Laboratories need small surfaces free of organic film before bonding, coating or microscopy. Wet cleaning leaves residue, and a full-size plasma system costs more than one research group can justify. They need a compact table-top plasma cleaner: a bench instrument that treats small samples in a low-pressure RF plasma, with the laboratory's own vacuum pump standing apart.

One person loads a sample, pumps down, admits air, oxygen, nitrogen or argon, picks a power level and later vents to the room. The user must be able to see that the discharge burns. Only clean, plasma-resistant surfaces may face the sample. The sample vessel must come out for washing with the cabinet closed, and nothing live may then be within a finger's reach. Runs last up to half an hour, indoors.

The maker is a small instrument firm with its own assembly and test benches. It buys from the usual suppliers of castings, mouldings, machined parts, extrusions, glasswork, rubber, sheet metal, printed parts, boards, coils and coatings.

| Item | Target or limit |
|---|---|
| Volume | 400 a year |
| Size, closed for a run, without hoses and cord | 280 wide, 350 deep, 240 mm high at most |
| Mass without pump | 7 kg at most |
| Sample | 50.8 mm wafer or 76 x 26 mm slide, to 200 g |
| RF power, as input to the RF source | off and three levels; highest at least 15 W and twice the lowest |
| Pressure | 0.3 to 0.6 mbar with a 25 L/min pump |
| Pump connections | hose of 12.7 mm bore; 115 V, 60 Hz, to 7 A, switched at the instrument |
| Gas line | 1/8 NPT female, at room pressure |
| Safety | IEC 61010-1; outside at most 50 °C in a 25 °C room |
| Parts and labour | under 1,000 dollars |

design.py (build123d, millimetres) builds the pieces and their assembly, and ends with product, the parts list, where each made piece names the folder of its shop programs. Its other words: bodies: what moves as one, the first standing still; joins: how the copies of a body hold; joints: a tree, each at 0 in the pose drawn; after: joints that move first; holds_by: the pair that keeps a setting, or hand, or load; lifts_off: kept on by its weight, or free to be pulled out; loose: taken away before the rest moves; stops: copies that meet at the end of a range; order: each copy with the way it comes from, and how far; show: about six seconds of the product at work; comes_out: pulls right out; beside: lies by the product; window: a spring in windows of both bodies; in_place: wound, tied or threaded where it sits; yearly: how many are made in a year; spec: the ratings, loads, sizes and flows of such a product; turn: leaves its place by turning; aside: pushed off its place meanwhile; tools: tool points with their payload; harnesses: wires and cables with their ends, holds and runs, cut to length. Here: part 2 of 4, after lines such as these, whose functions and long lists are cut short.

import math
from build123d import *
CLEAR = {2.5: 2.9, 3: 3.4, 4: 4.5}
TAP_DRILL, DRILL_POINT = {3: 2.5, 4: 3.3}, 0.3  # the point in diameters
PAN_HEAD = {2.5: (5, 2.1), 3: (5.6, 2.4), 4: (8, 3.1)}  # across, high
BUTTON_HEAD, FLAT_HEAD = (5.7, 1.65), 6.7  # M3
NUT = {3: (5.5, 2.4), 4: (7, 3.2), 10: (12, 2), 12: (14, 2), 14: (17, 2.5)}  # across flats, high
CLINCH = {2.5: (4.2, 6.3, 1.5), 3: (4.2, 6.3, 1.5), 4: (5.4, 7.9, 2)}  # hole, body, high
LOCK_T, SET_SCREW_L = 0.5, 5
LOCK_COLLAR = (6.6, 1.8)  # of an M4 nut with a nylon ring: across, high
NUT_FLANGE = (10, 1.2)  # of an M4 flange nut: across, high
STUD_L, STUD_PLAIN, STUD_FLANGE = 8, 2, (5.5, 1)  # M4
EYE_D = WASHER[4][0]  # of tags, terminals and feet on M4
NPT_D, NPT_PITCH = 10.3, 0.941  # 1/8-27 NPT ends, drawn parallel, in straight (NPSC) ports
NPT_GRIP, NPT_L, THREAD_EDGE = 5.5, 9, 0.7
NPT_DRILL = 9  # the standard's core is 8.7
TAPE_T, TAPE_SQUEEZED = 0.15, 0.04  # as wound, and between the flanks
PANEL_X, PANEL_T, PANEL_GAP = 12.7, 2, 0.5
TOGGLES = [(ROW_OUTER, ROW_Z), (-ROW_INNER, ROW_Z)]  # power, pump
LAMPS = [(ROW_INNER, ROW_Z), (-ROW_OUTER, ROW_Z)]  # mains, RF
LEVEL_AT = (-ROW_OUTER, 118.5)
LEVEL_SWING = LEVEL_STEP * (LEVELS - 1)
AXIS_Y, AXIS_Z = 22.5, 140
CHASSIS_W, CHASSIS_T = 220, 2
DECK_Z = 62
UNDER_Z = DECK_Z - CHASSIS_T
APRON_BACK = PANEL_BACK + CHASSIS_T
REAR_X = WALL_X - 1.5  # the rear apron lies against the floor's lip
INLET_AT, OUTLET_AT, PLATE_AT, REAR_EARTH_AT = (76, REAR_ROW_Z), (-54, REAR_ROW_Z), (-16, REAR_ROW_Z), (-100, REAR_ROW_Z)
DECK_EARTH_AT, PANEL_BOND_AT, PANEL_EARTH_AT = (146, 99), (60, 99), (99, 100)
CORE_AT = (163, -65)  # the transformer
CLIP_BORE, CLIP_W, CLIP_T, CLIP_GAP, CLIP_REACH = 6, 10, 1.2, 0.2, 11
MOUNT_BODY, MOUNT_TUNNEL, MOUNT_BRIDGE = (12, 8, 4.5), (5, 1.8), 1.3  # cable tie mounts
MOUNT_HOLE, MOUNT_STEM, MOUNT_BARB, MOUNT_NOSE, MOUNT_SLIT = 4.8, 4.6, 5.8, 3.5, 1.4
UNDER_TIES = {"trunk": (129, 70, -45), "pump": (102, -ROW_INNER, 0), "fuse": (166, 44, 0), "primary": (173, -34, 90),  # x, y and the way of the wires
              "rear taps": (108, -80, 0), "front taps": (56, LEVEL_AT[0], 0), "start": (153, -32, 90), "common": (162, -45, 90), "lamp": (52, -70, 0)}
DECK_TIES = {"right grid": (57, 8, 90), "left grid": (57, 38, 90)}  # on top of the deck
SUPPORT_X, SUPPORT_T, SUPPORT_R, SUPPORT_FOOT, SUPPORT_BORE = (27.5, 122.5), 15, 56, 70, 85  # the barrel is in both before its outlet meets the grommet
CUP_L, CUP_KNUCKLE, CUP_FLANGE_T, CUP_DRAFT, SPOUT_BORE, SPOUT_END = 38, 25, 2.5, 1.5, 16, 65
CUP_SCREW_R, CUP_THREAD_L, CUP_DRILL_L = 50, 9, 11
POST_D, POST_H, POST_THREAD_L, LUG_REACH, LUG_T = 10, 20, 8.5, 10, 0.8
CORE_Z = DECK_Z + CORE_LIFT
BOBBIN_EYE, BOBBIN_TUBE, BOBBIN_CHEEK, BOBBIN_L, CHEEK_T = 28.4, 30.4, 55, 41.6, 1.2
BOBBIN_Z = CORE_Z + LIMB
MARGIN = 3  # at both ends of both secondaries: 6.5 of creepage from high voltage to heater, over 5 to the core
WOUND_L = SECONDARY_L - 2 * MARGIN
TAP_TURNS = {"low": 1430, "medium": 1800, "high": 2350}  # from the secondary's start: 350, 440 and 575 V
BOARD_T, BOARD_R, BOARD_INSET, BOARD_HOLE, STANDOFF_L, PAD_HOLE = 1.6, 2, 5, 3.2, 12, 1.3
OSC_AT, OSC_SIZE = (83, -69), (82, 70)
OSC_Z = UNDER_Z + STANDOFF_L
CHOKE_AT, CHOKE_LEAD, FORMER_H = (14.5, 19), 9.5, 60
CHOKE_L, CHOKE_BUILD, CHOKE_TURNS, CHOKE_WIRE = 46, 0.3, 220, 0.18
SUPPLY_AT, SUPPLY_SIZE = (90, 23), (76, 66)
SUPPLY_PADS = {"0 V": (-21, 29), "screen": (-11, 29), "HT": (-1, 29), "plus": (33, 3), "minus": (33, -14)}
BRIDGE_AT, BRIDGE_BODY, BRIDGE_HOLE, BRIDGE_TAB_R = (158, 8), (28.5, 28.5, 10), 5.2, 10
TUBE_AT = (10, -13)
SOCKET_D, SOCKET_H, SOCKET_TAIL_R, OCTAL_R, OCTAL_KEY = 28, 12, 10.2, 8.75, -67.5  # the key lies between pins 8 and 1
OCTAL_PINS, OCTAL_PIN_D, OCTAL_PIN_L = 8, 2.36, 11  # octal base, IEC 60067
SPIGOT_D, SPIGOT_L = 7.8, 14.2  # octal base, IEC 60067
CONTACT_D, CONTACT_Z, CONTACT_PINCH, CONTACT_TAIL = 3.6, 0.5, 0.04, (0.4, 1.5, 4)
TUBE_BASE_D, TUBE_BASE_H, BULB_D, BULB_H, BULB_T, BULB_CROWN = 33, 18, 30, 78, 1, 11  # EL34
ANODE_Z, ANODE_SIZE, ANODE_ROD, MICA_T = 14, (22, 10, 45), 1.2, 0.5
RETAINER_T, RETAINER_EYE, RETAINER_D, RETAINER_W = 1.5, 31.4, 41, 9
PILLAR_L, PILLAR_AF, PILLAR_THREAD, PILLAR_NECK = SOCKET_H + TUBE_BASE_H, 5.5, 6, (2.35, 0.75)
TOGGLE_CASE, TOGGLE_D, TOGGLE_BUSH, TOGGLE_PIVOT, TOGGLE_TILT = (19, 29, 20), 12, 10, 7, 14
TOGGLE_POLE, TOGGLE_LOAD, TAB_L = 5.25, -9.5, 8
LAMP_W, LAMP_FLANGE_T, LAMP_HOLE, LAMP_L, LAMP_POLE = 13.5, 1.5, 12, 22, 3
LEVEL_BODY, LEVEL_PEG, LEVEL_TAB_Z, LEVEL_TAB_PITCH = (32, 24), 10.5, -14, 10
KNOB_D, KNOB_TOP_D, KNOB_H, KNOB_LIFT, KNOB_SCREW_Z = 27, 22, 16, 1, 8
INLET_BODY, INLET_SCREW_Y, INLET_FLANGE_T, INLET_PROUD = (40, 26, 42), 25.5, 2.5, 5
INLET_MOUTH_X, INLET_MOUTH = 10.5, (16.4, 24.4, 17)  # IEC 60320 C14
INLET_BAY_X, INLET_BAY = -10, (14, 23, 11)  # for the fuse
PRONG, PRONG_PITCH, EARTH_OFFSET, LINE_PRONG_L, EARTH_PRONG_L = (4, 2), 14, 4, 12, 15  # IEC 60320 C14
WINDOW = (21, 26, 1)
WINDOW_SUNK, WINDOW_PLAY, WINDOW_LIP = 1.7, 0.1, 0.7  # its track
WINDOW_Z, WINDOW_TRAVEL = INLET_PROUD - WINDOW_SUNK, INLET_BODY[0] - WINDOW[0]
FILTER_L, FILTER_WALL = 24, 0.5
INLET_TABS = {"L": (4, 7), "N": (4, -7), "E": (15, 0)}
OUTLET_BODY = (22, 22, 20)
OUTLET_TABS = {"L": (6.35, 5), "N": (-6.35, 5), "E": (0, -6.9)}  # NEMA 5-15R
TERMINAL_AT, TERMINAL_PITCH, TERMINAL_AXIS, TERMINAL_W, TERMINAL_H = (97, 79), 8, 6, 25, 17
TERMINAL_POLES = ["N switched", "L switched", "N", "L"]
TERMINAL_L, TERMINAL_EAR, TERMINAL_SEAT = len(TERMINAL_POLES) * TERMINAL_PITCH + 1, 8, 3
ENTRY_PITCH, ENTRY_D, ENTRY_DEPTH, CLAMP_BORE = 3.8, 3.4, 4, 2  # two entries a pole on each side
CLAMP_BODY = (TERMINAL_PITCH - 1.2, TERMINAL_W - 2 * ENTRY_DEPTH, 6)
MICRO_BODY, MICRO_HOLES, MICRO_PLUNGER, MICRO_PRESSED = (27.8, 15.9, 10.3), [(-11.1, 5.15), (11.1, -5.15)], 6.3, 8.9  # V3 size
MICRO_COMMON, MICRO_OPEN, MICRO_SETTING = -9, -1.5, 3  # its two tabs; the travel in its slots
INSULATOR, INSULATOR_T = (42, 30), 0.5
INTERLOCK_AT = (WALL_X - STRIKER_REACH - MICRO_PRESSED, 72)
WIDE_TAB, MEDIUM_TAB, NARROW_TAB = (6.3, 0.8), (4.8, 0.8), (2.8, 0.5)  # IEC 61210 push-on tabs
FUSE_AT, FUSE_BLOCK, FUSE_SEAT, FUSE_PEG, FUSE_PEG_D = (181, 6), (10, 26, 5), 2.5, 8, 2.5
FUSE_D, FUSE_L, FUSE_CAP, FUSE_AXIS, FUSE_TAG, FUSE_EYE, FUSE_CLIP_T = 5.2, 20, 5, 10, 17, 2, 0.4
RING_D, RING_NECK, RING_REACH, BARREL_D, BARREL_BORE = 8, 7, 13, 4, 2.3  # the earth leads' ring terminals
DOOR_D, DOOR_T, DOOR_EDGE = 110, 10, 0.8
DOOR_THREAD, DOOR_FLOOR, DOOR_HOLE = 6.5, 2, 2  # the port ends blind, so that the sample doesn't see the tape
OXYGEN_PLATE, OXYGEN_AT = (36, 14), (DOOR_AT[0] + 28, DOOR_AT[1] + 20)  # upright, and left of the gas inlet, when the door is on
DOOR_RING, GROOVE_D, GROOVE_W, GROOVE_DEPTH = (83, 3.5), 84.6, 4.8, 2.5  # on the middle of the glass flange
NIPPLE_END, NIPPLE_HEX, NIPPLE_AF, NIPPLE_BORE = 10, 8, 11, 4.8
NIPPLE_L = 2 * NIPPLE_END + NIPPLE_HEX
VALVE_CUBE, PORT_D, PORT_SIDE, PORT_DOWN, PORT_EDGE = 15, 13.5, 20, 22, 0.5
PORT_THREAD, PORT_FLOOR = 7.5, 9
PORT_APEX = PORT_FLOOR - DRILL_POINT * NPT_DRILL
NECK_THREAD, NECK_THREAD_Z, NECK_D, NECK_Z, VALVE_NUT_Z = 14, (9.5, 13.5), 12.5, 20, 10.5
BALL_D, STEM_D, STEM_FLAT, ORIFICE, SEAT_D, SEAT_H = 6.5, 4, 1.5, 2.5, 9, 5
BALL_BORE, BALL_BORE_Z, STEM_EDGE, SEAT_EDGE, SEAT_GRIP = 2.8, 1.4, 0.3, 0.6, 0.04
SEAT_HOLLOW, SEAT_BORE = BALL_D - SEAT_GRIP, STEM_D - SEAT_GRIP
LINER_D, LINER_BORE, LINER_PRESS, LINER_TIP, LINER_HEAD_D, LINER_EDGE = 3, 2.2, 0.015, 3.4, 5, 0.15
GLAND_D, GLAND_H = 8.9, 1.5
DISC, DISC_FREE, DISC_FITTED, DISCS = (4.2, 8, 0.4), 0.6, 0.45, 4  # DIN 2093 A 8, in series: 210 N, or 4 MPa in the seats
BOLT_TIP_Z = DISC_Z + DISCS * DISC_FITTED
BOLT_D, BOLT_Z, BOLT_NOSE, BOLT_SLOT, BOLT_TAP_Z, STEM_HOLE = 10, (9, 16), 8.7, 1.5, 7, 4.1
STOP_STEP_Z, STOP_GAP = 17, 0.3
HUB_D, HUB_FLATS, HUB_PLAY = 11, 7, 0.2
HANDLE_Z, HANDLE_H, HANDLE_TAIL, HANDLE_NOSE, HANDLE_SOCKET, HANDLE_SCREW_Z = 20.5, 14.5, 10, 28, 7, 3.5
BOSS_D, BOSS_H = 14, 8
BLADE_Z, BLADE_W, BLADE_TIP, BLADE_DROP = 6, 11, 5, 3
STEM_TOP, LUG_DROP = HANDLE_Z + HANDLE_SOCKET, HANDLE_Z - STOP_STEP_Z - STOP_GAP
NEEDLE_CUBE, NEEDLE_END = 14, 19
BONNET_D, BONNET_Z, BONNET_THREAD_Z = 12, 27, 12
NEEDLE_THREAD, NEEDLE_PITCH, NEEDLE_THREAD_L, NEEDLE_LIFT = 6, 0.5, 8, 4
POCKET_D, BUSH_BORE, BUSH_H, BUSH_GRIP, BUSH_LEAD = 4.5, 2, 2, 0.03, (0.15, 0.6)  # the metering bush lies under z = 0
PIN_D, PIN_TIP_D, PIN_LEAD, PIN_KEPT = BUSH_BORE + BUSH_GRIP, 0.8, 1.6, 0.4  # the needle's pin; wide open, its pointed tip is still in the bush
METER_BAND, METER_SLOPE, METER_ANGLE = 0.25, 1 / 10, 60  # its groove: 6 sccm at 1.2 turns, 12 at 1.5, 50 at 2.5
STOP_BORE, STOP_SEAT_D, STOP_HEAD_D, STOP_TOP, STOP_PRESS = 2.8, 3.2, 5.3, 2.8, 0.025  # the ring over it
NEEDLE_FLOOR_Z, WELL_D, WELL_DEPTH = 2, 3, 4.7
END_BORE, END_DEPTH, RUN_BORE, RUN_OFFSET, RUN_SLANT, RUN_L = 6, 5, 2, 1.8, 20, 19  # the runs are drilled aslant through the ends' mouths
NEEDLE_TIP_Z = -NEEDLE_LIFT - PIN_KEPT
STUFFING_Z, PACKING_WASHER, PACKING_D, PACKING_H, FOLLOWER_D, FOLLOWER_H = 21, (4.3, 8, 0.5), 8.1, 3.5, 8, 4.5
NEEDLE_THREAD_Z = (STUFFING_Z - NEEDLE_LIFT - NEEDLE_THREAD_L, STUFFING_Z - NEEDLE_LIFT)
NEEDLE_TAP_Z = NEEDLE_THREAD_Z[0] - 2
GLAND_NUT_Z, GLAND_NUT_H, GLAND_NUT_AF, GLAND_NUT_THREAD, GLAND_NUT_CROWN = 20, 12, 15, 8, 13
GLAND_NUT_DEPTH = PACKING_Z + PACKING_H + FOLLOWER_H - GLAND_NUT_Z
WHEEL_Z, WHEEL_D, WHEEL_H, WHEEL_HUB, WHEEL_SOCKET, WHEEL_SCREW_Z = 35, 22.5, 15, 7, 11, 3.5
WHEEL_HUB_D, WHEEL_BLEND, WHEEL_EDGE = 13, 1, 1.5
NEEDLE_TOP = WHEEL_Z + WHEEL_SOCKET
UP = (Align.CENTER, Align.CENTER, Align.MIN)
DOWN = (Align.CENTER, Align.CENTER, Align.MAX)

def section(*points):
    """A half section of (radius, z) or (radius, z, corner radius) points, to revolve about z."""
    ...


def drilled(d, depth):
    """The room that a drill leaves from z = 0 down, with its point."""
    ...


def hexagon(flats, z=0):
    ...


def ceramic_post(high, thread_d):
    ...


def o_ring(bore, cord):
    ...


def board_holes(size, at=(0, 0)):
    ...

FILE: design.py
def make_supply_board():
    """It hangs under the deck, turned over about x, with its parts downward."""
    with BuildPart() as board:
        with BuildSketch():
            RectangleRounded(*SUPPLY_SIZE, BOARD_R)
            with Locations(*board_holes(SUPPLY_SIZE)):
                Circle(BOARD_HOLE / 2, mode=Mode.SUBTRACT)
            with Locations(*SUPPLY_PADS.values()):
                Circle(PAD_HOLE / 2, mode=Mode.SUBTRACT)
        extrude(amount=BOARD_T)
    return board.part


def make_bridge_rectifier():
    """Its tabs, which the potting parts from the base, are drawn as part of its case"""
    with BuildPart() as bridge:
        Box(*BRIDGE_BODY, align=UP)
        fillet(bridge.edges().filter_by(Axis.Z), 3)
        Hole(BRIDGE_HOLE / 2)
        with Locations((0, 0, BRIDGE_BODY[2])):
            with PolarLocations(BRIDGE_TAB_R, 4):
                Box(*WIDE_TAB, TAB_L, rotation=(0, 0, 90), align=UP)
    return bridge.part


def make_choke_former():
    return ceramic_post(FORMER_H, 3)


def make_choke_winding():
    """One layer of 98 uH. It has no core, as the anode's whole swing lies across it."""
    with BuildPart() as winding:
        Cylinder(POST_D / 2 + CHOKE_BUILD, CHOKE_L)
        Hole(POST_D / 2)
    return winding.part


def make_tube_socket():
    with BuildPart() as socket:
        Cylinder(SOCKET_D / 2, SOCKET_H, align=UP)
        chamfer(socket.edges().group_by(Axis.Z)[-1], 1)
        Hole(8.2 / 2)
        with PolarLocations(4, 1, OCTAL_KEY):
            Box(2.8, 2.6, SOCKET_H, align=UP, mode=Mode.SUBTRACT)
        with PolarLocations(SOCKET_TAIL_R, OCTAL_PINS):
            Box(*CONTACT_TAIL, mode=Mode.SUBTRACT)
        with Locations((0, 0, SOCKET_H)):
            with PolarLocations(OCTAL_R, OCTAL_PINS):
                Hole(CONTACT_D / 2, SOCKET_H - CONTACT_Z)
    return socket.part


def make_socket_contact():
    """A split sleeve that springs round one pin, with its solder tail toward +x."""
    with BuildPart() as contact:
        Cylinder(CONTACT_D / 2, OCTAL_PIN_L, align=UP)
        Hole((OCTAL_PIN_D - CONTACT_PINCH) / 2)
        Box(CONTACT_D, 0.5, OCTAL_PIN_L, align=(Align.MAX, Align.CENTER, Align.MIN), mode=Mode.SUBTRACT)
        with Locations((SOCKET_TAIL_R - OCTAL_R, 0)):
            Box(*CONTACT_TAIL, align=DOWN)
    return contact.part


def make_octal_base():
    """The pentode's base, with its keyed spigot."""
    with BuildPart() as base:
        Cylinder(TUBE_BASE_D / 2, TUBE_BASE_H, align=UP)
        fillet(base.edges().group_by(Axis.Z)[0], 1.5)
        Cylinder(SPIGOT_D / 2, SPIGOT_L, align=DOWN)
        with PolarLocations(4, 1, OCTAL_KEY):
            Box(2.2, 2.2, SPIGOT_L - 1.5, align=DOWN)
    return base.part


def make_octal_pin():
    with BuildPart() as pin:
        Cylinder(OCTAL_PIN_D / 2, OCTAL_PIN_L, align=DOWN)
        fillet(pin.edges().group_by(Axis.Z)[0], 0.9)
    return pin.part


def make_pentode():
    outer, inner, ceiling = BULB_D / 2, BULB_D / 2 - BULB_T, BULB_H - BULB_T
    with BuildPart() as bulb:
        revolve(section((inner, 0), (outer, 0), (outer, BULB_H, BULB_CROWN), (0, BULB_H), (0, ceiling), (inner, ceiling, BULB_CROWN - BULB_T)))
    return bulb.part


def make_pentode_anode():
    """The finned box on its two rods; the grids and the cathode in it are left out"""
    wide, thick, high = ANODE_SIZE
    with BuildPart() as anode:
        with BuildSketch(Plane.XY.offset(ANODE_Z)):
            RectangleRounded(wide, thick, 2)
            Rectangle(0.6, wide)
            RectangleRounded(wide - 0.8, thick - 0.8, 1.6, mode=Mode.SUBTRACT)
        extrude(amount=high)
        with GridLocations(wide, 0, 2, 1):
            Cylinder(ANODE_ROD / 2, ANODE_Z + high, align=UP)
    return anode.part


def make_pentode_mica():
    with BuildPart() as mica:
        with BuildSketch():
            RegularPolygon(BULB_D / 2 - BULB_T - 0.1, 12)
            with GridLocations(ANODE_SIZE[0], 0, 2, 1):
                Circle(ANODE_ROD / 2, mode=Mode.SUBTRACT)
        extrude(amount=MICA_T)
    return mica.part


def make_tube_retainer():
    """Lies on the shoulder of the tube's base, clear of the bulb, and keeps it in its socket."""
    screws = board_holes(OSC_SIZE)[::2]
    with BuildPart() as retainer:
        with BuildSketch() as plan:
            SlotCenterPoint((0, screws[0][1]), screws[0], RETAINER_W)
            with Locations(TUBE_AT):
                Circle(RETAINER_D / 2)
            fillet(plan.vertices().sort_by_distance((*TUBE_AT, 0))[:2], RETAINER_W / 2)
            with Locations(TUBE_AT):
                Circle(RETAINER_EYE / 2, mode=Mode.SUBTRACT)
            with Locations(*screws):
                Circle(CLEAR[3] / 2, mode=Mode.SUBTRACT)
        extrude(amount=RETAINER_T)
    return retainer.part


def make_retainer_pillar():
    with BuildPart() as pillar:
        Cylinder(0.59 * PILLAR_AF, PILLAR_L, align=UP)
        chamfer(pillar.edges().filter_by(GeomType.CIRCLE), 0.08 * PILLAR_AF)
        with BuildSketch():
            RegularPolygon(PILLAR_AF / 2, 6, major_radius=False, rotation=30)
        extrude(amount=PILLAR_L, mode=Mode.INTERSECT)
        with Locations((0, 0, PILLAR_L)):
            Hole(3 / 2, PILLAR_THREAD)  # M3
        Cylinder(PILLAR_NECK[0] / 2, PILLAR_NECK[1], align=DOWN)
        with Locations((0, 0, -PILLAR_NECK[1])):
            Cylinder(3 / 2, PILLAR_THREAD - PILLAR_NECK[1], align=DOWN)
        chamfer(pillar.edges().group_by(Axis.Z)[0], 0.3)
    return pillar.part


# ---------------------------------------------------------------- Controls and connectors

def make_toggle_body():
    """Its case seats behind the apron at z = 0."""
    with BuildPart() as body:
        Box(*TOGGLE_CASE, align=DOWN)
        chamfer(body.edges().group_by(Axis.Z)[0], 1)
        revolve(section((0, 0), (TOGGLE_D / 2, 0), (TOGGLE_D / 2, TOGGLE_BUSH, 0.8), (4.05, TOGGLE_BUSH), (4.05, TOGGLE_PIVOT - 4.05), (0, TOGGLE_PIVOT - 4.05)))
        with Locations((0, TOGGLE_D / 2)):
            Box(1.9, 1.8, TOGGLE_BUSH, align=UP, mode=Mode.SUBTRACT)  # keyway
        with Locations(*[(s * TOGGLE_POLE, y, -TOGGLE_CASE[2]) for s in (-1, 1) for y in (0, TOGGLE_LOAD)]):
            Box(*WIDE_TAB, TAB_L, align=DOWN)
    return body.part


def make_toggle_lever():
    with BuildPart() as lever:
        Sphere(4)
        revolve(section((0, 0), (1.6, 0), (2.5, 16.5, 2.1), (0, 16.5)))
    return lever.part


def make_lamp_body():
    with BuildPart() as body:
        r, grip = LAMP_HOLE / 2 - 0.1, PANEL_T
        with BuildSketch():
            RectangleRounded(LAMP_W, LAMP_W, 1.5)
        extrude(amount=LAMP_FLANGE_T)
        Cylinder(r, LAMP_L, align=DOWN)
        with BuildSketch(Plane.XZ):  # snap wings
            Polygon((-r - 0.7, -grip), (1 - r, -grip - 8), (r - 1, -grip - 8), (r + 0.7, -grip), align=None)
        extrude(amount=1.5, both=True)
        with Locations((-LAMP_POLE, 0, -LAMP_L), (LAMP_POLE, 0, -LAMP_L)):
            Box(*NARROW_TAB, TAB_L, rotation=(0, 0, 90), align=DOWN)
    return body.part


def make_lamp_lens():
    with BuildPart() as lens:
        with BuildSketch():
            RectangleRounded(LAMP_W - 1, LAMP_W - 1, 1.5)
        extrude(amount=5)
        fillet(lens.edges().group_by(Axis.Z)[-1], 1)
    return lens.part


def level_tabs():
    """The tips of the four tabs under the level switch, with z outward."""
    return [Location((0, -LEVEL_BODY[0] / 2 - TAB_L, LEVEL_TAB_Z), (90, 0, 0)) * place for place in GridLocations(LEVEL_TAB_PITCH, LEVEL_TAB_PITCH, 2, 2).local_locations]


def make_level_switch():
    """Its case is shut, as it switches the high voltage"""
    side, deep = LEVEL_BODY
    with BuildPart() as switch:
        with BuildSketch():
            RectangleRounded(side, side, 4)
        extrude(amount=-deep)
        Cylinder(10 / 2, 6, align=UP)
        with Locations((0, 0, 6)):
            Hole(6.1 / 2, 10)
        with PolarLocations(LEVEL_PEG, 1, LEVEL_SWING / 2):
            Cylinder(2.8 / 2, 1.8, align=UP)
        with Locations(*level_tabs()):
            Box(*NARROW_TAB, TAB_L, align=DOWN)
    return switch.part


def make_level_shaft():
    with BuildPart() as shaft:
        revolve(section((0, -4), (3, -4), (3, 15.5), (2.5, 16), (0, 16)))
        with Locations((0, -4.5, 7)):
            Box(6, 6, 9, align=UP, mode=Mode.SUBTRACT)  # flat for the set screw
    return shaft.part


def make_level_knob():
    with BuildPart() as knob:
        revolve(section((8, 0), (KNOB_D / 2, 0), (KNOB_D / 2, 2.5), (KNOB_TOP_D / 2 + 1.2, 4), (KNOB_TOP_D / 2, KNOB_H, 1.5), (0, KNOB_H), (0, 13), (3.03, 13), (3.03, 4), (8, 4)))
        with Locations(Location((0, 0, KNOB_SCREW_Z), (90, 0, 0))):
            Cylinder(3 / 2, KNOB_D, align=UP, mode=Mode.SUBTRACT)
        with Locations((0, KNOB_TOP_D / 2, KNOB_H)):
            Box(1.2, 11, 1.2, mode=Mode.SUBTRACT)  # pointer
    return knob.part

def make_mains_inlet():
    """IEC 60320 C14 on its side, with a fuse bay next to it and the line filter behind."""
    w, h, deep = INLET_BODY
    with BuildPart() as inlet:
        for size, amount in (((2 * INLET_SCREW_Y + 9, 30, 3), INLET_FLANGE_T), ((w + 2, h + 2, 1.5), INLET_PROUD), ((w, h, 1.5), FILTER_L - deep),
                             ((w - 2 * FILTER_WALL, h - 2 * FILTER_WALL, 1), -deep)):
            with BuildSketch():
                RectangleRounded(*size)
            extrude(amount=amount)
        with Locations((0, 0, WINDOW_Z)):  # the window's track, under two lips
            Box(w, WINDOW[1] + 2 * WINDOW_PLAY, WINDOW[2] + WINDOW_PLAY, align=UP, mode=Mode.SUBTRACT)
            Box(w, WINDOW[1] - 2 * WINDOW_LIP, WINDOW_SUNK, align=UP, mode=Mode.SUBTRACT)
        with BuildSketch(Plane.XY.offset(WINDOW_Z)) as mouth:
            with Locations((INLET_MOUTH_X, 0)):
                Rectangle(*INLET_MOUTH[:2])
            chamfer(mouth.vertices().group_by(Axis.X)[-1], 5)
        extrude(amount=-INLET_MOUTH[2], mode=Mode.SUBTRACT)
        with Locations((INLET_BAY_X, 0, WINDOW_Z)):
            Box(*INLET_BAY, align=DOWN, mode=Mode.SUBTRACT)
        with Locations(*[(s * INLET_SCREW_Y, 0, INLET_FLANGE_T) for s in (-1, 1)]):
            CounterSinkHole(CLEAR[3] / 2, FLAT_HEAD / 2, counter_sink_angle=90)
        with Locations(*[(x, y, -deep) for x, y in INLET_TABS.values()]):
            Box(*MEDIUM_TAB, TAB_L, align=DOWN)
    return inlet.part


def make_filter_can():
    """The screen round the inlet's line filter"""
    w, h, _ = INLET_BODY
    with BuildPart() as can:
        with BuildSketch():
            RectangleRounded(w, h, 1.5)
            RectangleRounded(w - 2 * FILTER_WALL, h - 2 * FILTER_WALL, 1, mode=Mode.SUBTRACT)
        extrude(amount=FILTER_L)
    return can.part


def make_inlet_window():
    """It slides over the mouth to bare the fuse, so the cord must come out first."""
    with BuildPart() as window:
        Box(*WINDOW, align=UP)
        with Locations((2, 0)):
            Box(1.5, 12, 3, align=UP)  # finger rib
    return window.part


def prong(length):
    with BuildPart() as pin:
        Box(*PRONG, length, align=UP)
        chamfer(pin.edges().group_by(Axis.Z)[-1], 0.6)
    return pin.part


def make_inlet_prong():
    return prong(LINE_PRONG_L)


def make_earth_prong():
    return prong(EARTH_PRONG_L)


def make_pump_outlet():
    w, h, deep = OUTLET_BODY
    with BuildPart() as outlet:
        for size, amount in (((27, 27, 1.5), 2.5), ((w, h, 1.5), -deep)):
            with BuildSketch():
                RectangleRounded(*size)
            extrude(amount=amount)
        with BuildSketch(Plane.XZ):  # snap wings
            Polygon((-w / 2 - 0.8, -CHASSIS_T), (-w / 2, -10), (w / 2, -10), (w / 2 + 0.8, -CHASSIS_T), align=None)
        extrude(amount=4, both=True)
        with BuildSketch(Plane.XY.offset(2.5)):
            for pole, length in (("L", 7), ("N", 8.7)):
                with Locations(OUTLET_TABS[pole]):
                    Rectangle(2.2, length)
            with Locations(OUTLET_TABS["E"]):
                Circle(2.7)
        extrude(amount=-20, mode=Mode.SUBTRACT)
        with Locations(*[(x, y, -deep) for x, y in OUTLET_TABS.values()]):
            Box(*MEDIUM_TAB, TAB_L, align=DOWN)
    return outlet.part


def make_rating_plate():
    with BuildPart() as plate:
        with BuildSketch():
            RectangleRounded(42, 22, 1.5)
        extrude(amount=0.3)
    return plate.part


def interlock_tabs():
    """The tips of the common and the normally open tab, with z outward."""
    length, high, thick = MICRO_BODY
    return [Plane((MICRO_COMMON, -high / 2 - TAB_L, thick / 2), x_dir=(0, 0, 1), z_dir=(0, -1, 0)).location,
            Plane((length / 2 + TAB_L, MICRO_OPEN, thick / 2), x_dir=(0, 0, 1), z_dir=(1, 0, 0)).location]


def make_interlock_switch():
    length, high, thick = MICRO_BODY
    with BuildPart() as switch:
        with BuildSketch():
            RectangleRounded(length, high, 1)
            with Locations(*MICRO_HOLES):
                Circle(3.1 / 2, mode=Mode.SUBTRACT)
        extrude(amount=thick)
        with Locations(Location((MICRO_PLUNGER, high / 2, thick / 2), (90, 0, 0))):
            Hole(1.65, 6)
        with Locations(*interlock_tabs()):
            Box(*MEDIUM_TAB, TAB_L, align=DOWN)
    return switch.part


def make_interlock_plunger():
    with BuildPart() as plunger:
        revolve(section((0, -6), (1.6, -6), (1.6, 0, 1), (0, 0)))
    return plunger.part


def make_switch_insulator():
    """Lies between the interlock's tabs and the deck"""
    with BuildPart() as sheet:
        with BuildSketch():
            with Locations((TAB_L / 2, -TAB_L / 2)):
                RectangleRounded(*INSULATOR, 2)
            with Locations(*MICRO_HOLES):
                Circle(CLEAR[3] / 2, mode=Mode.SUBTRACT)
        extrude(amount=INSULATOR_T)
    return sheet.part


def make_terminal_housing():
    """Each wire has an entry of its own, and over it a slot for the driver that opens its spring"""
    with BuildPart() as housing:
        Box(TERMINAL_L, TERMINAL_W, TERMINAL_H, align=UP)
        chamfer(housing.edges().filter_by(Axis.X).group_by(Axis.Z)[-1], ENTRY_DEPTH)
        Box(TERMINAL_L + 2 * TERMINAL_EAR, TERMINAL_EAR, TERMINAL_SEAT, align=UP)
        with GridLocations(TERMINAL_L + TERMINAL_EAR, 0, 2, 1):
            Hole(CLEAR[3] / 2)
        with GridLocations(TERMINAL_PITCH, 0, len(TERMINAL_POLES), 1):
            with Locations((0, 0, TERMINAL_AXIS)):
                Box(*CLAMP_BODY, mode=Mode.SUBTRACT)
                with GridLocations(ENTRY_PITCH, 0, 2, 1):
                    Cylinder(ENTRY_D / 2, TERMINAL_W, rotation=(90, 0, 0), mode=Mode.SUBTRACT)
                with GridLocations(ENTRY_PITCH, TERMINAL_W / 2, 2, 2):
                    Box(2.6, 2.6, TERMINAL_H, align=UP, mode=Mode.SUBTRACT)
    return housing.part


def make_terminal_clamp():
    """One pole, for four wires. Its bar and four springs are drawn as one block"""
    with BuildPart() as clamp:
        Box(*CLAMP_BODY)
        with GridLocations(ENTRY_PITCH, 0, 2, 1):
            Cylinder(CLAMP_BORE / 2, TERMINAL_W, rotation=(90, 0, 0), mode=Mode.SUBTRACT)
    return clamp.part


def make_fuse_block():
    with BuildPart() as block:
        Box(*FUSE_BLOCK, align=UP)
        fillet(block.edges().filter_by(Axis.Z), 1.5)
        with Locations((0, 0, FUSE_BLOCK[2])):
            CounterBoreHole(CLEAR[2.5] / 2, 2.8, FUSE_BLOCK[2] - FUSE_SEAT)
        with Locations((0, FUSE_PEG)):
            Cylinder(FUSE_PEG_D / 2, CHASSIS_T, align=DOWN)  # keeps it from turning
    return block.part


def cap_clip(reach):
    """Grips a fuse's cap at +y; its foot runs out as far as reach."""
    r, t, foot, start = FUSE_D / 2, FUSE_CLIP_T, FUSE_BLOCK[2], FUSE_L / 2 - FUSE_CAP
    with BuildPart() as clip:
        with BuildSketch(Plane.XZ.offset(-start)):
            with Locations((0, FUSE_AXIS)):
                Circle(r + t)
                Rectangle(r, FUSE_AXIS - foot, align=(Align.CENTER, Align.MAX))
                Circle(r, mode=Mode.SUBTRACT)
                Rectangle(FUSE_D - 2 * t, FUSE_D, align=(Align.CENTER, Align.MIN), mode=Mode.SUBTRACT)
        extrude(amount=-FUSE_CAP)
        with Locations((0, start, foot)):
            Box(4, reach - start, t, align=(Align.CENTER, Align.MIN, Align.MIN))
    return clip.part


def make_fuse_clip():
    plain = cap_clip(FUSE_TAG)
    with BuildPart() as clip:
        add(plain)
        with Locations((0, FUSE_TAG - FUSE_EYE)):
            Hole(FUSE_EYE / 2)  # the wire is hooked in before it is soldered
    return clip.part


def make_inlet_clip():
    return cap_clip(INLET_BAY[1] / 2)


def cartridge_fuse():
    r, end, cap = FUSE_D / 2, FUSE_L / 2, FUSE_L / 2 - FUSE_CAP
    with BuildPart() as fuse:
        revolve(section((0, -end), (r, -end, 0.4), (r, -cap), (r - 0.3, -cap), (r - 0.3, cap), (r, cap), (r, end, 0.4), (0, end)))
    return fuse.part


def make_harness_clip():
    """A P-clip: the wires run along y, the screw stands at +x."""
    t, end = CLIP_T, CLIP_REACH + CLIP_W / 2
    loop, bend, upper = (CLIP_BORE + t) / 2, 1 + t / 2, 1.5 * t + CLIP_GAP
    fall = math.degrees(math.asin((loop + t / 2 - upper - bend) / (loop + bend)))
    knee = (loop + bend) * math.cos(math.radians(fall))
    with BuildPart() as clip:
        with BuildLine(Plane.XZ) as path:
            Line((end, t / 2), (0, t / 2))
            CenterArc((0, loop + t / 2), loop, -90, -270 - fall)
            CenterArc((knee, upper + bend), bend, 180 - fall, 90 + fall)
            Line((knee, upper), (end, upper))
        with BuildSketch(Plane((end, 0, t / 2), x_dir=(0, 1, 0), z_dir=(-1, 0, 0))):
            Rectangle(CLIP_W, t)
        sweep(path=path.line)
        with Locations((CLIP_REACH, 0)):
            Hole(4.4 / 2)
        fillet(clip.edges().filter_by(Axis.Z).group_by(Axis.X)[-1], 0.4 * CLIP_W)
    return clip.part


def make_tie_mount():
    """The wires lie along x on its bridge, and its split barb snaps into the deck"""
    stem, barb, high = MOUNT_STEM / 2, MOUNT_BARB / 2, MOUNT_BODY[2]
    tip = -CHASSIS_T - MOUNT_NOSE
    with BuildPart() as mount:
        Box(*MOUNT_BODY, align=UP)
        fillet(mount.edges().filter_by(Axis.Y).group_by(Axis.Z)[-1], 2)
        with Locations((0, 0, high - MOUNT_BRIDGE)):
            Box(MOUNT_TUNNEL[0], MOUNT_BODY[1], MOUNT_TUNNEL[1], align=DOWN, mode=Mode.SUBTRACT)
        revolve(section((0, 0), (stem, 0), (stem, -CHASSIS_T), (barb, -CHASSIS_T), (barb / 2, tip), (0, tip)))
        Box(MOUNT_SLIT, MOUNT_BARB, -tip, align=DOWN, mode=Mode.SUBTRACT)
    return mount.part


# ---------------------------------------------------------------- Door and valves

def make_door():
    with BuildPart() as door:
        Cylinder(DOOR_D / 2, DOOR_T, align=UP)
        chamfer(door.edges().filter_by(GeomType.CIRCLE), DOOR_EDGE)
        with BuildSketch():  # the ring is stretched onto the groove's inner wall
            Circle(GROOVE_D / 2 + GROOVE_W)
            Circle(GROOVE_D / 2, mode=Mode.SUBTRACT)
        extrude(amount=GROOVE_DEPTH, mode=Mode.SUBTRACT)
        Hole(DOOR_HOLE / 2)
        with Locations((0, 0, DOOR_T)):
            Hole(NPT_D / 2, DOOR_THREAD)  # 1/8 NPT
            Hole(NPT_DRILL / 2, DOOR_T - DOOR_FLOOR)  # with a flat floor
    return door.part


def make_door_o_ring():
    return o_ring(*DOOR_RING)


def make_oxygen_plate():
    """It calls for a pump rated for oxygen, dry or filled with PFPE oil"""
    with BuildPart() as plate:
        with BuildSketch():
            RectangleRounded(*OXYGEN_PLATE, 1.5)
        extrude(amount=0.3)
    return plate.part


def make_nipple():
    with BuildPart() as nipple:
        Cylinder(NPT_D / 2, NIPPLE_L, align=UP)
        chamfer(nipple.edges().filter_by(GeomType.CIRCLE), THREAD_EDGE)
        extrude(hexagon(NIPPLE_AF, NIPPLE_END), NIPPLE_HEX)
        Hole(NIPPLE_BORE / 2)
    return nipple.part


def three_quarters(z, side):
    """What is milled away to leave a quarter of the valve's neck or hub standing toward side * y, as a stop."""
    with BuildSketch(Plane.XY.offset(z)) as sketch:
        Circle(NECK_D)
        Rectangle(NECK_D, NECK_D, rotation=side * 90 - 45, align=Align.MIN, mode=Mode.SUBTRACT)
    return sketch.sketch


def make_valve_body():
    """Gas enters at +x, air at -x; the door is below. All three ports are 1/8 NPT."""
    ports = [(Rot(0, 90, 0), PORT_SIDE), (Rot(0, -90, 0), PORT_SIDE), (Rot(180, 0, 0), PORT_DOWN)]
    (low, high), neck, crest, r = NECK_THREAD_Z, NECK_D / 2, NECK_THREAD / 2, PORT_D / 2
    tap_holes = {length: drilled(NPT_DRILL, length - PORT_FLOOR) for length in (PORT_SIDE, PORT_DOWN)}
    with BuildPart() as body:
        Box(VALVE_CUBE, VALVE_CUBE, VALVE_CUBE)
        revolve(section((0, 0), (neck, 0), (neck, low), (crest, low), (crest, high), (neck, high + crest - neck), (neck, NECK_Z), (0, NECK_Z)))
        for turn, length in ports:
            with Locations(turn * Pos(0, 0, length - PORT_EDGE)):
                Cylinder(r, length - VALVE_CUBE / 2, align=DOWN)
                Cone(r, r - PORT_EDGE, PORT_EDGE, align=UP)
            with Locations(turn * Pos(0, 0, length)):
                add(tap_holes[length], mode=Mode.SUBTRACT)
                Hole(NPT_D / 2, PORT_THREAD)
                Hole(LINER_D / 2, length - LINER_D)
        with Locations((0, 0, NECK_Z)):
            Hole(SEAT_D / 2, NECK_Z + SEAT_H)
            Hole(BOLT_D / 2, NECK_Z - BOLT_TAP_Z)  # M10 x 1
        extrude(three_quarters(STOP_STEP_Z, 1), NECK_Z - STOP_STEP_Z, mode=Mode.SUBTRACT)
    return body.part


def make_ball_stem():
    """Ball and stem in one, with an L passage from below to -y"""
    riser = drilled(BALL_BORE, BALL_D / 2 + BALL_BORE_Z)
    with BuildPart() as stem:
        Sphere(BALL_D / 2)
        Cylinder(STEM_D / 2, STEM_TOP, align=UP)
        chamfer(stem.edges().group_by(Axis.Z)[-1], STEM_EDGE)
        with Locations(Location((0, 0, -BALL_D / 2), (180, 0, 0))):
            add(riser, mode=Mode.SUBTRACT)
        with Locations(Rot(90, 0, 0)):
            Cylinder(ORIFICE / 2, BALL_D, align=UP, mode=Mode.SUBTRACT)
        with Locations((0, STEM_FLAT, HANDLE_Z + 1)):
            Box(STEM_D, STEM_D, HANDLE_SOCKET, align=(Align.CENTER, Align.MIN, Align.MIN), mode=Mode.SUBTRACT)
    return stem.part


def seat_half(bore):
    """Half of the packing round the ball. Its groove lies on the two side liners, which keep it from turning"""
    with BuildPart() as seat:
        Cylinder(SEAT_D / 2, SEAT_H, align=UP)
        chamfer(seat.edges().group_by(Axis.Z)[-1], SEAT_EDGE)
        Sphere(SEAT_HOLLOW / 2, rotation=(0, 0, 90), mode=Mode.SUBTRACT)
        Hole(bore / 2)
        Cylinder(LINER_D / 2, 2 * SEAT_D, rotation=(0, 90, 0), mode=Mode.SUBTRACT)
    return seat.part


def make_ball_seat():
    return seat_half(SEAT_BORE)


def make_lower_seat():
    return seat_half(LINER_D)


def make_port_liner():
    """Pressed into a port until its head seats. It reaches into the seats, keys them, and keeps them from creeping into the passage"""
    bore, r, head = LINER_BORE / 2, (LINER_D + LINER_PRESS) / 2, LINER_HEAD_D / 2
    under_head = [(radius, PORT_APEX + 2 * DRILL_POINT * radius) for radius in (r, head)]
    with BuildPart() as liner:
        revolve(section((bore, LINER_TIP), (r - LINER_EDGE, LINER_TIP), (r, LINER_TIP + LINER_EDGE), *under_head, (head, PORT_FLOOR), (bore, PORT_FLOOR)))
    return liner.part


def make_seat_gland():
    return washer(STEM_HOLE, GLAND_D, GLAND_H)  # between the springs and the upper seat


def make_disc_spring():
    """As fitted"""
    bore, outside, t = DISC
    with BuildPart() as disc:
        revolve(section((outside / 2, 0), (outside / 2, t), (bore / 2, DISC_FITTED), (bore / 2, DISC_FITTED - t)))
    return disc.part


def make_packing_bolt():
    """Screwed down 0.6 of a turn past touching, it loads the springs that press the seats onto the ball"""
    low, high = BOLT_Z
    bore, nose, r = STEM_HOLE / 2, BOLT_NOSE / 2, BOLT_D / 2
    with BuildPart() as bolt:
        revolve(section((bore, BOLT_TIP_Z), (nose, BOLT_TIP_Z), (nose, low), (r, low + THREAD_EDGE), (r, high - THREAD_EDGE), (r - THREAD_EDGE, high), (bore, high)))
        with Locations((0, 0, high)):
            Box(2 * BOLT_D, BOLT_SLOT, BOLT_SLOT, align=DOWN, mode=Mode.SUBTRACT)  # for a forked driver
    return bolt.part


def hub_plan(play=0):
    with BuildSketch() as sketch:
        Circle(HUB_D / 2 + play)
        Rectangle(HUB_FLATS + 2 * play, 2 * HUB_D, mode=Mode.INTERSECT)
    return sketch.sketch


def make_handle_hub():
    """Its flats take the handle's torque. At the stops its lug meets the neck's, and that torque bypasses the stem"""
    with BuildPart() as hub:
        revolve(section((0, -LUG_DROP), (NECK_D / 2, -LUG_DROP), (NECK_D / 2, -STOP_GAP), (0, -STOP_GAP)))
        for amount in (-STOP_GAP, HANDLE_SOCKET):
            extrude(hub_plan(), amount)
        extrude(three_quarters(0, -1), -LUG_DROP, mode=Mode.SUBTRACT)
        Hole(STEM_HOLE / 2)
        with Locations(Location((0, 0, HANDLE_SCREW_Z), (-90, 0, 0))):
            Cylinder(3 / 2, HUB_D, align=UP, mode=Mode.SUBTRACT)  # M3
    return hub.part


def make_valve_handle():
    """A boat-shaped blade on a boss. The nose points to -y, as the ball's side hole does."""
    nose, tail, tip = -HANDLE_NOSE, HANDLE_TAIL, BLADE_TIP / 2
    with BuildPart() as handle:
        with BuildSketch(Plane.XY.offset(BLADE_Z)) as plan:
            with BuildLine():
                for s in (-1, 1):
                    ThreePointArc((s * tip, nose), (s * BLADE_W / 2, (nose + tail) / 2), (s * tip, tail))
                for end in (nose, tail):
                    Line((-tip, end), (tip, end))
            make_face()
            fillet(plan.vertices(), tip)
        extrude(amount=HANDLE_H)
        with BuildSketch(Plane.YZ):  # the back falls in an arc toward the nose
            with BuildLine():
                back = TangentArc((tail + 1, HANDLE_H), (nose - 1, HANDLE_H - BLADE_DROP), tangent=(-1, 0))
                Polyline(back @ 1, (nose - 1, 0), (tail + 1, 0), back @ 0)
            make_face()
        extrude(amount=BLADE_W, both=True, mode=Mode.INTERSECT)
        fillet(handle.faces().sort_by(Axis.Z)[-1].edges(), 1.5)
        fillet(handle.faces().sort_by(Axis.Z)[0].edges(), 0.8)
        revolve(section((0, 0), (BOSS_D / 2, 0, 0.5), (BOSS_D / 2, BOSS_H, 2.5), (0, HANDLE_H - BLADE_DROP)))
        extrude(hub_plan(HUB_PLAY), HANDLE_SOCKET, mode=Mode.SUBTRACT)
        with Locations(Location((0, 0, HANDLE_SCREW_Z), (-90, 0, 0))):
            Cylinder(CLEAR[3] / 2, BOSS_D, align=UP, mode=Mode.SUBTRACT)  # the set screw stands in it
    return handle.part


def run_mouth(side):
    """Where the drill of a run enters, with z outward. side: 1 for the inlet, which falls to the well; -1 for the outlet, which rises over the stop ring."""
    return Location((side * NEEDLE_END, 0, side * RUN_OFFSET), (0, side * 90 - RUN_SLANT, 0))


def make_needle_body():
    """Gas enters at +x under the metering bush and leaves at -x above it. Both ends are 1/8 NPT."""
    end_bore, run, well = drilled(END_BORE, END_DEPTH), drilled(RUN_BORE, RUN_L), drilled(WELL_D, WELL_DEPTH)
    with BuildPart() as body:
        Cylinder(NPT_D / 2, 2 * NEEDLE_END, rotation=(0, 90, 0))
        chamfer(body.edges().filter_by(GeomType.CIRCLE), THREAD_EDGE)
        Box(NEEDLE_CUBE, NEEDLE_CUBE, NEEDLE_CUBE)
        Cylinder(BONNET_D / 2, BONNET_Z, align=UP)
        chamfer(body.edges().group_by(Axis.Z)[-1], THREAD_EDGE)
        with Locations((0, 0, BONNET_Z)):
            Hole(PACKING_D / 2, BONNET_Z - STUFFING_Z)  # stuffing box
            Hole(NEEDLE_THREAD / 2, BONNET_Z - NEEDLE_TAP_Z)
            Hole((NEEDLE_THREAD - NEEDLE_PITCH) / 2, BONNET_Z - NEEDLE_FLOOR_Z)
            Hole(POCKET_D / 2, BONNET_Z + BUSH_H)
        add(well, mode=Mode.SUBTRACT)
        for s in (-1, 1):
            for room, place in ((end_bore, Location((s * NEEDLE_END, 0, 0), (0, s * 90, 0))), (run, run_mouth(s))):
                with Locations(place):
                    add(room, mode=Mode.SUBTRACT)
    return body.part


def make_metering_bush():
    """It grips the needle's pin all round and gives to its run-out, so gas passes only along the groove and no metal rubs"""
    bore, r, (edge, lead) = BUSH_BORE / 2, (POCKET_D + BUSH_GRIP) / 2, BUSH_LEAD
    with BuildPart() as bush:
        revolve(section((bore, 0), (bore, -BUSH_H), (r - edge, -BUSH_H), (r, lead - BUSH_H), (r, 0)))
    return bush.part


def make_stop_ring():
    """Pressed in until its head seats. It shuts the bush in and takes the needle's cone, so a hard hand doesn't crush the bush"""
    bore, seat, r, head = STOP_BORE / 2, STOP_SEAT_D / 2, (POCKET_D + STOP_PRESS) / 2, STOP_HEAD_D / 2
    with BuildPart() as ring:
        revolve(section((bore, 0), (r - LINER_EDGE, 0), (r, LINER_EDGE), (r, NEEDLE_FLOOR_Z), (head, NEEDLE_FLOOR_Z), (head, STOP_TOP), (seat, STOP_TOP), (bore, STOP_TOP + bore - seat)))
    return ring.part


def needle_nose():
    """(radius, z) from the tip to the crest of the thread."""
    r, pin, low, apex = STEM_D / 2, PIN_D / 2, NEEDLE_THREAD_Z[0], STOP_TOP - STOP_SEAT_D / 2
    return [(PIN_TIP_D / 2, NEEDLE_TIP_Z), (pin, NEEDLE_TIP_Z + PIN_LEAD), (pin, apex + pin), (r, apex + r), (r, low - 1), (NEEDLE_THREAD / 2, low)]


def groove_root(z):
    """How far from the needle's axis the root of its groove lies."""
    return PIN_D / 2 + (z + METER_BAND) * METER_SLOPE


def make_needle():
    """Drawn shut, its cone on the stop ring. A V groove deepens toward the tip, and meters where it leaves the top of the bush"""
    r, crest, high, edge = STEM_D / 2, NEEDLE_THREAD / 2, NEEDLE_THREAD_Z[1], STEM_EDGE
    with BuildPart() as needle:
        revolve(section((0, NEEDLE_TIP_Z), *needle_nose(), (crest, high - edge), (crest - edge, high), (r, high), (r, NEEDLE_TOP - edge), (r - edge, NEEDLE_TOP), (0, NEEDLE_TOP)))
        with BuildSketch(Plane.XY.offset(NEEDLE_TIP_Z)):
            with Locations((0, -groove_root(NEEDLE_TIP_Z))):
                Triangle(A=METER_ANGLE, b=PIN_D / 2, c=PIN_D / 2, align=(Align.CENTER, Align.MAX))
        extrude(amount=-NEEDLE_TIP_Z, dir=(0, -METER_SLOPE, 1), mode=Mode.SUBTRACT)
        with Locations((0, -STEM_FLAT, WHEEL_Z + 1)):
            Box(STEM_D, STEM_D, WHEEL_SOCKET, align=(Align.CENTER, Align.MAX, Align.MIN), mode=Mode.SUBTRACT)
    return needle.part


def make_needle_packing():
    return washer(STEM_D, PACKING_D, PACKING_H)


def make_packing_follower():
    return washer(STEM_HOLE, FOLLOWER_D, FOLLOWER_H)  # the nut drives it onto the packing


def make_packing_nut():
    flat, crown, rim = GLAND_NUT_AF / 2, GLAND_NUT_CROWN / 2, GLAND_NUT_AF / 2 + 2
    with BuildPart() as nut:
        revolve(section((0, 0), (flat, 0), (rim, (rim - flat) / 2), (rim, GLAND_NUT_H - rim + crown), (crown, GLAND_NUT_H), (0, GLAND_NUT_H)))
        extrude(hexagon(GLAND_NUT_AF), GLAND_NUT_H, mode=Mode.INTERSECT)
        Hole(BONNET_D / 2, GLAND_NUT_THREAD)  # M12 x 1
        Hole((BONNET_D - 1) / 2, GLAND_NUT_DEPTH)
        Hole(CLEAR[4] / 2)
    return nut.part


def make_needle_knob():
    hub, rim = WHEEL_HUB_D / 2, WHEEL_D / 2
    socket = drilled(STEM_HOLE, WHEEL_SOCKET)
    with BuildPart() as knob:
        revolve(section((0, 0), (hub, 0), (hub, WHEEL_HUB, WHEEL_BLEND), (rim, WHEEL_HUB, WHEEL_BLEND), (rim, WHEEL_H, WHEEL_EDGE), (0, WHEEL_H)))
        add(socket, rotation=(180, 0, 0), mode=Mode.SUBTRACT)
        with Locations(Location((0, 0, WHEEL_SCREW_Z), (90, 0, 0))):
            Cylinder(3 / 2, WHEEL_D, align=UP, mode=Mode.SUBTRACT)  # M3
    return knob.part


# ---------------------------------------------------------------- Fasteners

def pan_screw(d, length):
    head, high = PAN_HEAD[d]
    tip = [(0.38 * d, -length), (d / 2, 0.12 * d - length)]
    with BuildPart() as screw:
        revolve(section((0, -length), *tip, (d / 2, 0), (head / 2, 0), (head / 2, high, 0.6 * high), (0, high)))
        with Locations((0, 0, high)):
            for turn in (0, 90):
                Box(0.5 * head, 0.2 * d, high, rotation=(0, 0, turn), mode=Mode.SUBTRACT)
    return screw.part


def socket_screw(length, top, *head):
    """An M3 screw with this half section of its head, from the shank outward."""
    with BuildPart() as screw:
        revolve(section((0, -length), (1.15, -length), (1.5, 0.35 - length), *head, (0, top)))
        extrude(hexagon(2, top), -1.1, mode=Mode.SUBTRACT)
    return screw.part


def make_lip_screw():
    across, high = BUTTON_HEAD
    return socket_screw(6, high, (1.5, 0), (across / 2, 0), (across / 2, 0.35), (2.2, 1.25, 2), (1.3, high))


def make_inlet_screw():
    return socket_screw(8, 0, (1.5, 1.5 - FLAT_HEAD / 2), (FLAT_HEAD / 2, 0))


def hex_nut(d):
    flats, high = NUT[d]
    edge = 0.05 * flats
    with BuildPart() as nut:
        revolve(section((d / 2, 0), (0.48 * flats, 0), (0.58 * flats, edge), (0.58 * flats, high - edge), (0.48 * flats, high), (d / 2, high)))
        extrude(hexagon(flats), high, mode=Mode.INTERSECT)
    return nut.part


def washer(bore, outside, thick):
    with BuildPart() as ring:
        Cylinder(outside / 2, thick, align=UP)
        Hole(bore / 2)
    return ring.part


def clinch_nut(d):
    hole, body, high = CLINCH[d]
    with BuildPart() as nut:
        revolve(section((d / 2, -0.9), (hole / 2, -0.9), (hole / 2, 0), (body / 2, 0), (body / 2, high), (d / 2, high)))
    return nut.part


def make_standoff():
    return washer(3, CLINCH[3][0], STANDOFF_L)


def make_core_nut():
    across, high = LOCK_COLLAR
    plain = hex_nut(4)
    with BuildPart() as nut:
        add(plain)
        with Locations((0, 0, NUT[4][1])):
            Cylinder(across / 2, high, align=UP)
        fillet(nut.edges().group_by(Axis.Z)[-1], 0.5)
        Hole(4 / 2)
    return nut.part


def make_apron_nut():
    """Its flange spans the hole that clears the stud's weld"""
    across, high = NUT_FLANGE
    plain = hex_nut(4)
    with BuildPart() as nut:
        Cylinder(across / 2, high, align=UP)
        with Locations((0, 0, high)):
            add(plain)
        Hole(4 / 2)
    return nut.part


def make_weld_stud():
    with BuildPart() as stud:
        Cylinder(4 / 2, STUD_L, align=UP)
        chamfer(stud.edges().group_by(Axis.Z)[-1], 0.45)
        Cylinder(STUD_FLANGE[0] / 2, STUD_FLANGE[1], align=UP)
    return stud.part


def make_inlet_tape():
    return washer(NPT_D, NPT_D + 2 * TAPE_T, NPT_L - 1)


def make_joint_tape():
    """PTFE tape on a pipe thread. Below z = 0 it is squeezed in the port."""
    r, low, high = NPT_D / 2, THREAD_EDGE - NPT_GRIP, NPT_L - NPT_GRIP
    with BuildPart() as tape:
        revolve(section((r, low), (r + TAPE_SQUEEZED, low), (r + TAPE_SQUEEZED, 0), (r + TAPE_T, NPT_PITCH / 2), (r + TAPE_T, high), (r, high)))
    return tape.part


def make_set_screw():
    with BuildPart() as screw:
        Cylinder(3 / 2, SET_SCREW_L, align=DOWN)
        chamfer(screw.edges().group_by(Axis.Z)[0], 0.35)
        extrude(hexagon(1.5), -2, mode=Mode.SUBTRACT)
    return screw.part

def make_earth_terminal():
    with BuildPart() as terminal:
        with BuildSketch():
            Circle(RING_D / 2)
            Rectangle(RING_NECK + 1, 2.8, align=(Align.MIN, Align.CENTER))
            Circle(EYE_D / 2, mode=Mode.SUBTRACT)
        extrude(amount=LUG_T)
        with BuildSketch(Plane.YZ.offset(RING_NECK)):
            with Locations((0, BARREL_D / 2)):
                Circle(BARREL_D / 2)
                Circle(BARREL_BORE / 2, mode=Mode.SUBTRACT)
        extrude(amount=RING_REACH - RING_NECK)
    return terminal.part


# ---------------------------------------------------------------- Places

def front(y, z, out=0):
    """On the panel's face: z toward the operator, x to the right, y up."""
    return Plane((PANEL_X - out, y, z), x_dir=(0, -1, 0), z_dir=(-1, 0, 0)).location


def rear(y, z, x=REAR_X):
    """On the rear apron's face, or parallel to it at x: z to the rear, y up."""
    return Plane((x, y, z), x_dir=(0, 1, 0), z_dir=(1, 0, 0)).location


def on_axis(x):
    return rear(AXIS_Y, AXIS_Z, x)


def hanging(x, y, z):
    return Location((x, y, z), (180, 0, 0))


def lifted(z):
    return Pos(0, 0, z)


def tab(place, x, y, deep, turn=0):
    """The tip of a tab on the back of a placed unit, with z outward."""
    return place * hanging(x, y, -deep - TAB_L) * Rot(0, 0, turn)


def spot(place, x=0, y=0, z=0):
    """A point of a placed piece, in the product's coordinates."""
    return list((place * Pos(x, y, z)).position)


OVER = Rot(180, 0, 0)
SUPPORTS = [on_axis(x) * Rot(0, turn, 0) for x, turn in zip(SUPPORT_X, (0, 180))]
CUP = on_axis(SUPPORT_X[1] + SUPPORT_T / 2)
CUP_SCREWS = [CUP * Pos(s * CUP_SCREW_R, 0, CUP_FLANGE_T) for s in (-1, 1)]
CORE = rear(CORE_AT[1], CORE_Z, CORE_AT[0])
PRIMARY = Location((*CORE_AT, BOBBIN_Z + BOBBIN_L - CHEEK_T), (0, 180, 0))
SECONDARY = Pos(*CORE_AT, BOBBIN_Z + CHEEK_T)
WOUND, MARGINS = SECONDARY * lifted(MARGIN), [SECONDARY, SECONDARY * lifted(MARGIN + WOUND_L)]
OSC_TOP = Pos(*OSC_AT, OSC_Z + BOARD_T)
OSC_CORNERS = [OSC_TOP * Pos(x, y) for x, y in board_holes(OSC_SIZE)]
SOCKET, FORMER = OSC_TOP * Pos(*TUBE_AT), OSC_TOP * Pos(*CHOKE_AT)
OCTAL = [SOCKET * place for place in PolarLocations(OCTAL_R, OCTAL_PINS)]
BULB, CHOKE = SOCKET * lifted(SOCKET_H + TUBE_BASE_H), FORMER * lifted(FORMER_H / 2)
POWER, PUMP = [front(y, z, PANEL_X - APRON_BACK) for y, z in TOGGLES]
MAINS_LAMP, RF_LAMP = [front(y, z) for y, z in LAMPS]
LEVEL = front(*LEVEL_AT, -PANEL_T)
LEVEL_SHAFT = LEVEL * Rot(0, 0, LEVEL_SWING / 2)
KNOB = LEVEL_SHAFT * lifted(PANEL_T + KNOB_LIFT)
INLET, OUTLET = rear(*INLET_AT), rear(*OUTLET_AT)
PRONGS = INLET * Pos(INLET_MOUTH_X, 0, WINDOW_Z - INLET_MOUTH[2])
INLET_FUSE = INLET * Pos(INLET_BAY_X, 0, WINDOW_Z - INLET_BAY[2] - FUSE_BLOCK[2])
INTERLOCK = Location((*INTERLOCK_AT, DECK_Z + INSULATOR_T), (0, 0, -90))
TERMINAL = hanging(*TERMINAL_AT, UNDER_Z) * Rot(0, 0, -90)
POLES = {name: TERMINAL * Pos((k - 1.5) * TERMINAL_PITCH, 0, TERMINAL_AXIS) for k, name in enumerate(TERMINAL_POLES)}
FUSE, BRIDGE = hanging(*FUSE_AT, UNDER_Z), hanging(*BRIDGE_AT, UNDER_Z)
MOUNTS = {**{name: Location((x, y, UNDER_Z), (0, 0, turn)) * OVER for name, (x, y, turn) in UNDER_TIES.items()},
          **{name: Location((x, y, DECK_Z), (0, 0, turn)) for name, (x, y, turn) in DECK_TIES.items()}}
WIDE_TABS = {f"{name} {pole} {side}": tab(place, s * TOGGLE_POLE, y, TOGGLE_CASE[2])
             for name, place in (("power", POWER), ("pump", PUMP)) for pole, s in (("L", -1), ("N", 1)) for side, y in (("in", 0), ("out", TOGGLE_LOAD))}
WIDE_TABS |= {f"bridge {name}": BRIDGE * place * Location((0, 0, BRIDGE_BODY[2] + TAB_L), (0, 0, 90))
              for name, place in zip(("tap", "plus", "start", "minus"), PolarLocations(BRIDGE_TAB_R, 4))}
MEDIUM_TABS = {**{f"inlet {pole}": tab(INLET, x, y, INLET_BODY[2]) for pole, (x, y) in INLET_TABS.items()},
               **{f"outlet {pole}": tab(OUTLET, x, y, OUTLET_BODY[2]) for pole, (x, y) in OUTLET_TABS.items()},
               **{f"interlock {side}": INTERLOCK * place for side, place in zip(("in", "out"), interlock_tabs())}}
NARROW_TABS = {**{f"{name} lamp {pole}": tab(place, s * LAMP_POLE, 0, LAMP_L, 90) for name, place in (("mains", MAINS_LAMP), ("RF", RF_LAMP)) for pole, s in (("a", -1), ("b", 1))},
               **{f"level {name}": LEVEL * place for name, place in zip(("common", *TAP_TURNS), level_tabs())}}
TABS = WIDE_TABS | MEDIUM_TABS | NARROW_TABS
INLET_EARTH, OUTLET_EARTH = hanging(*DECK_EARTH_AT, UNDER_Z) * Rot(0, 0, 180), rear(*REAR_EARTH_AT, REAR_X - CHASSIS_T) * OVER
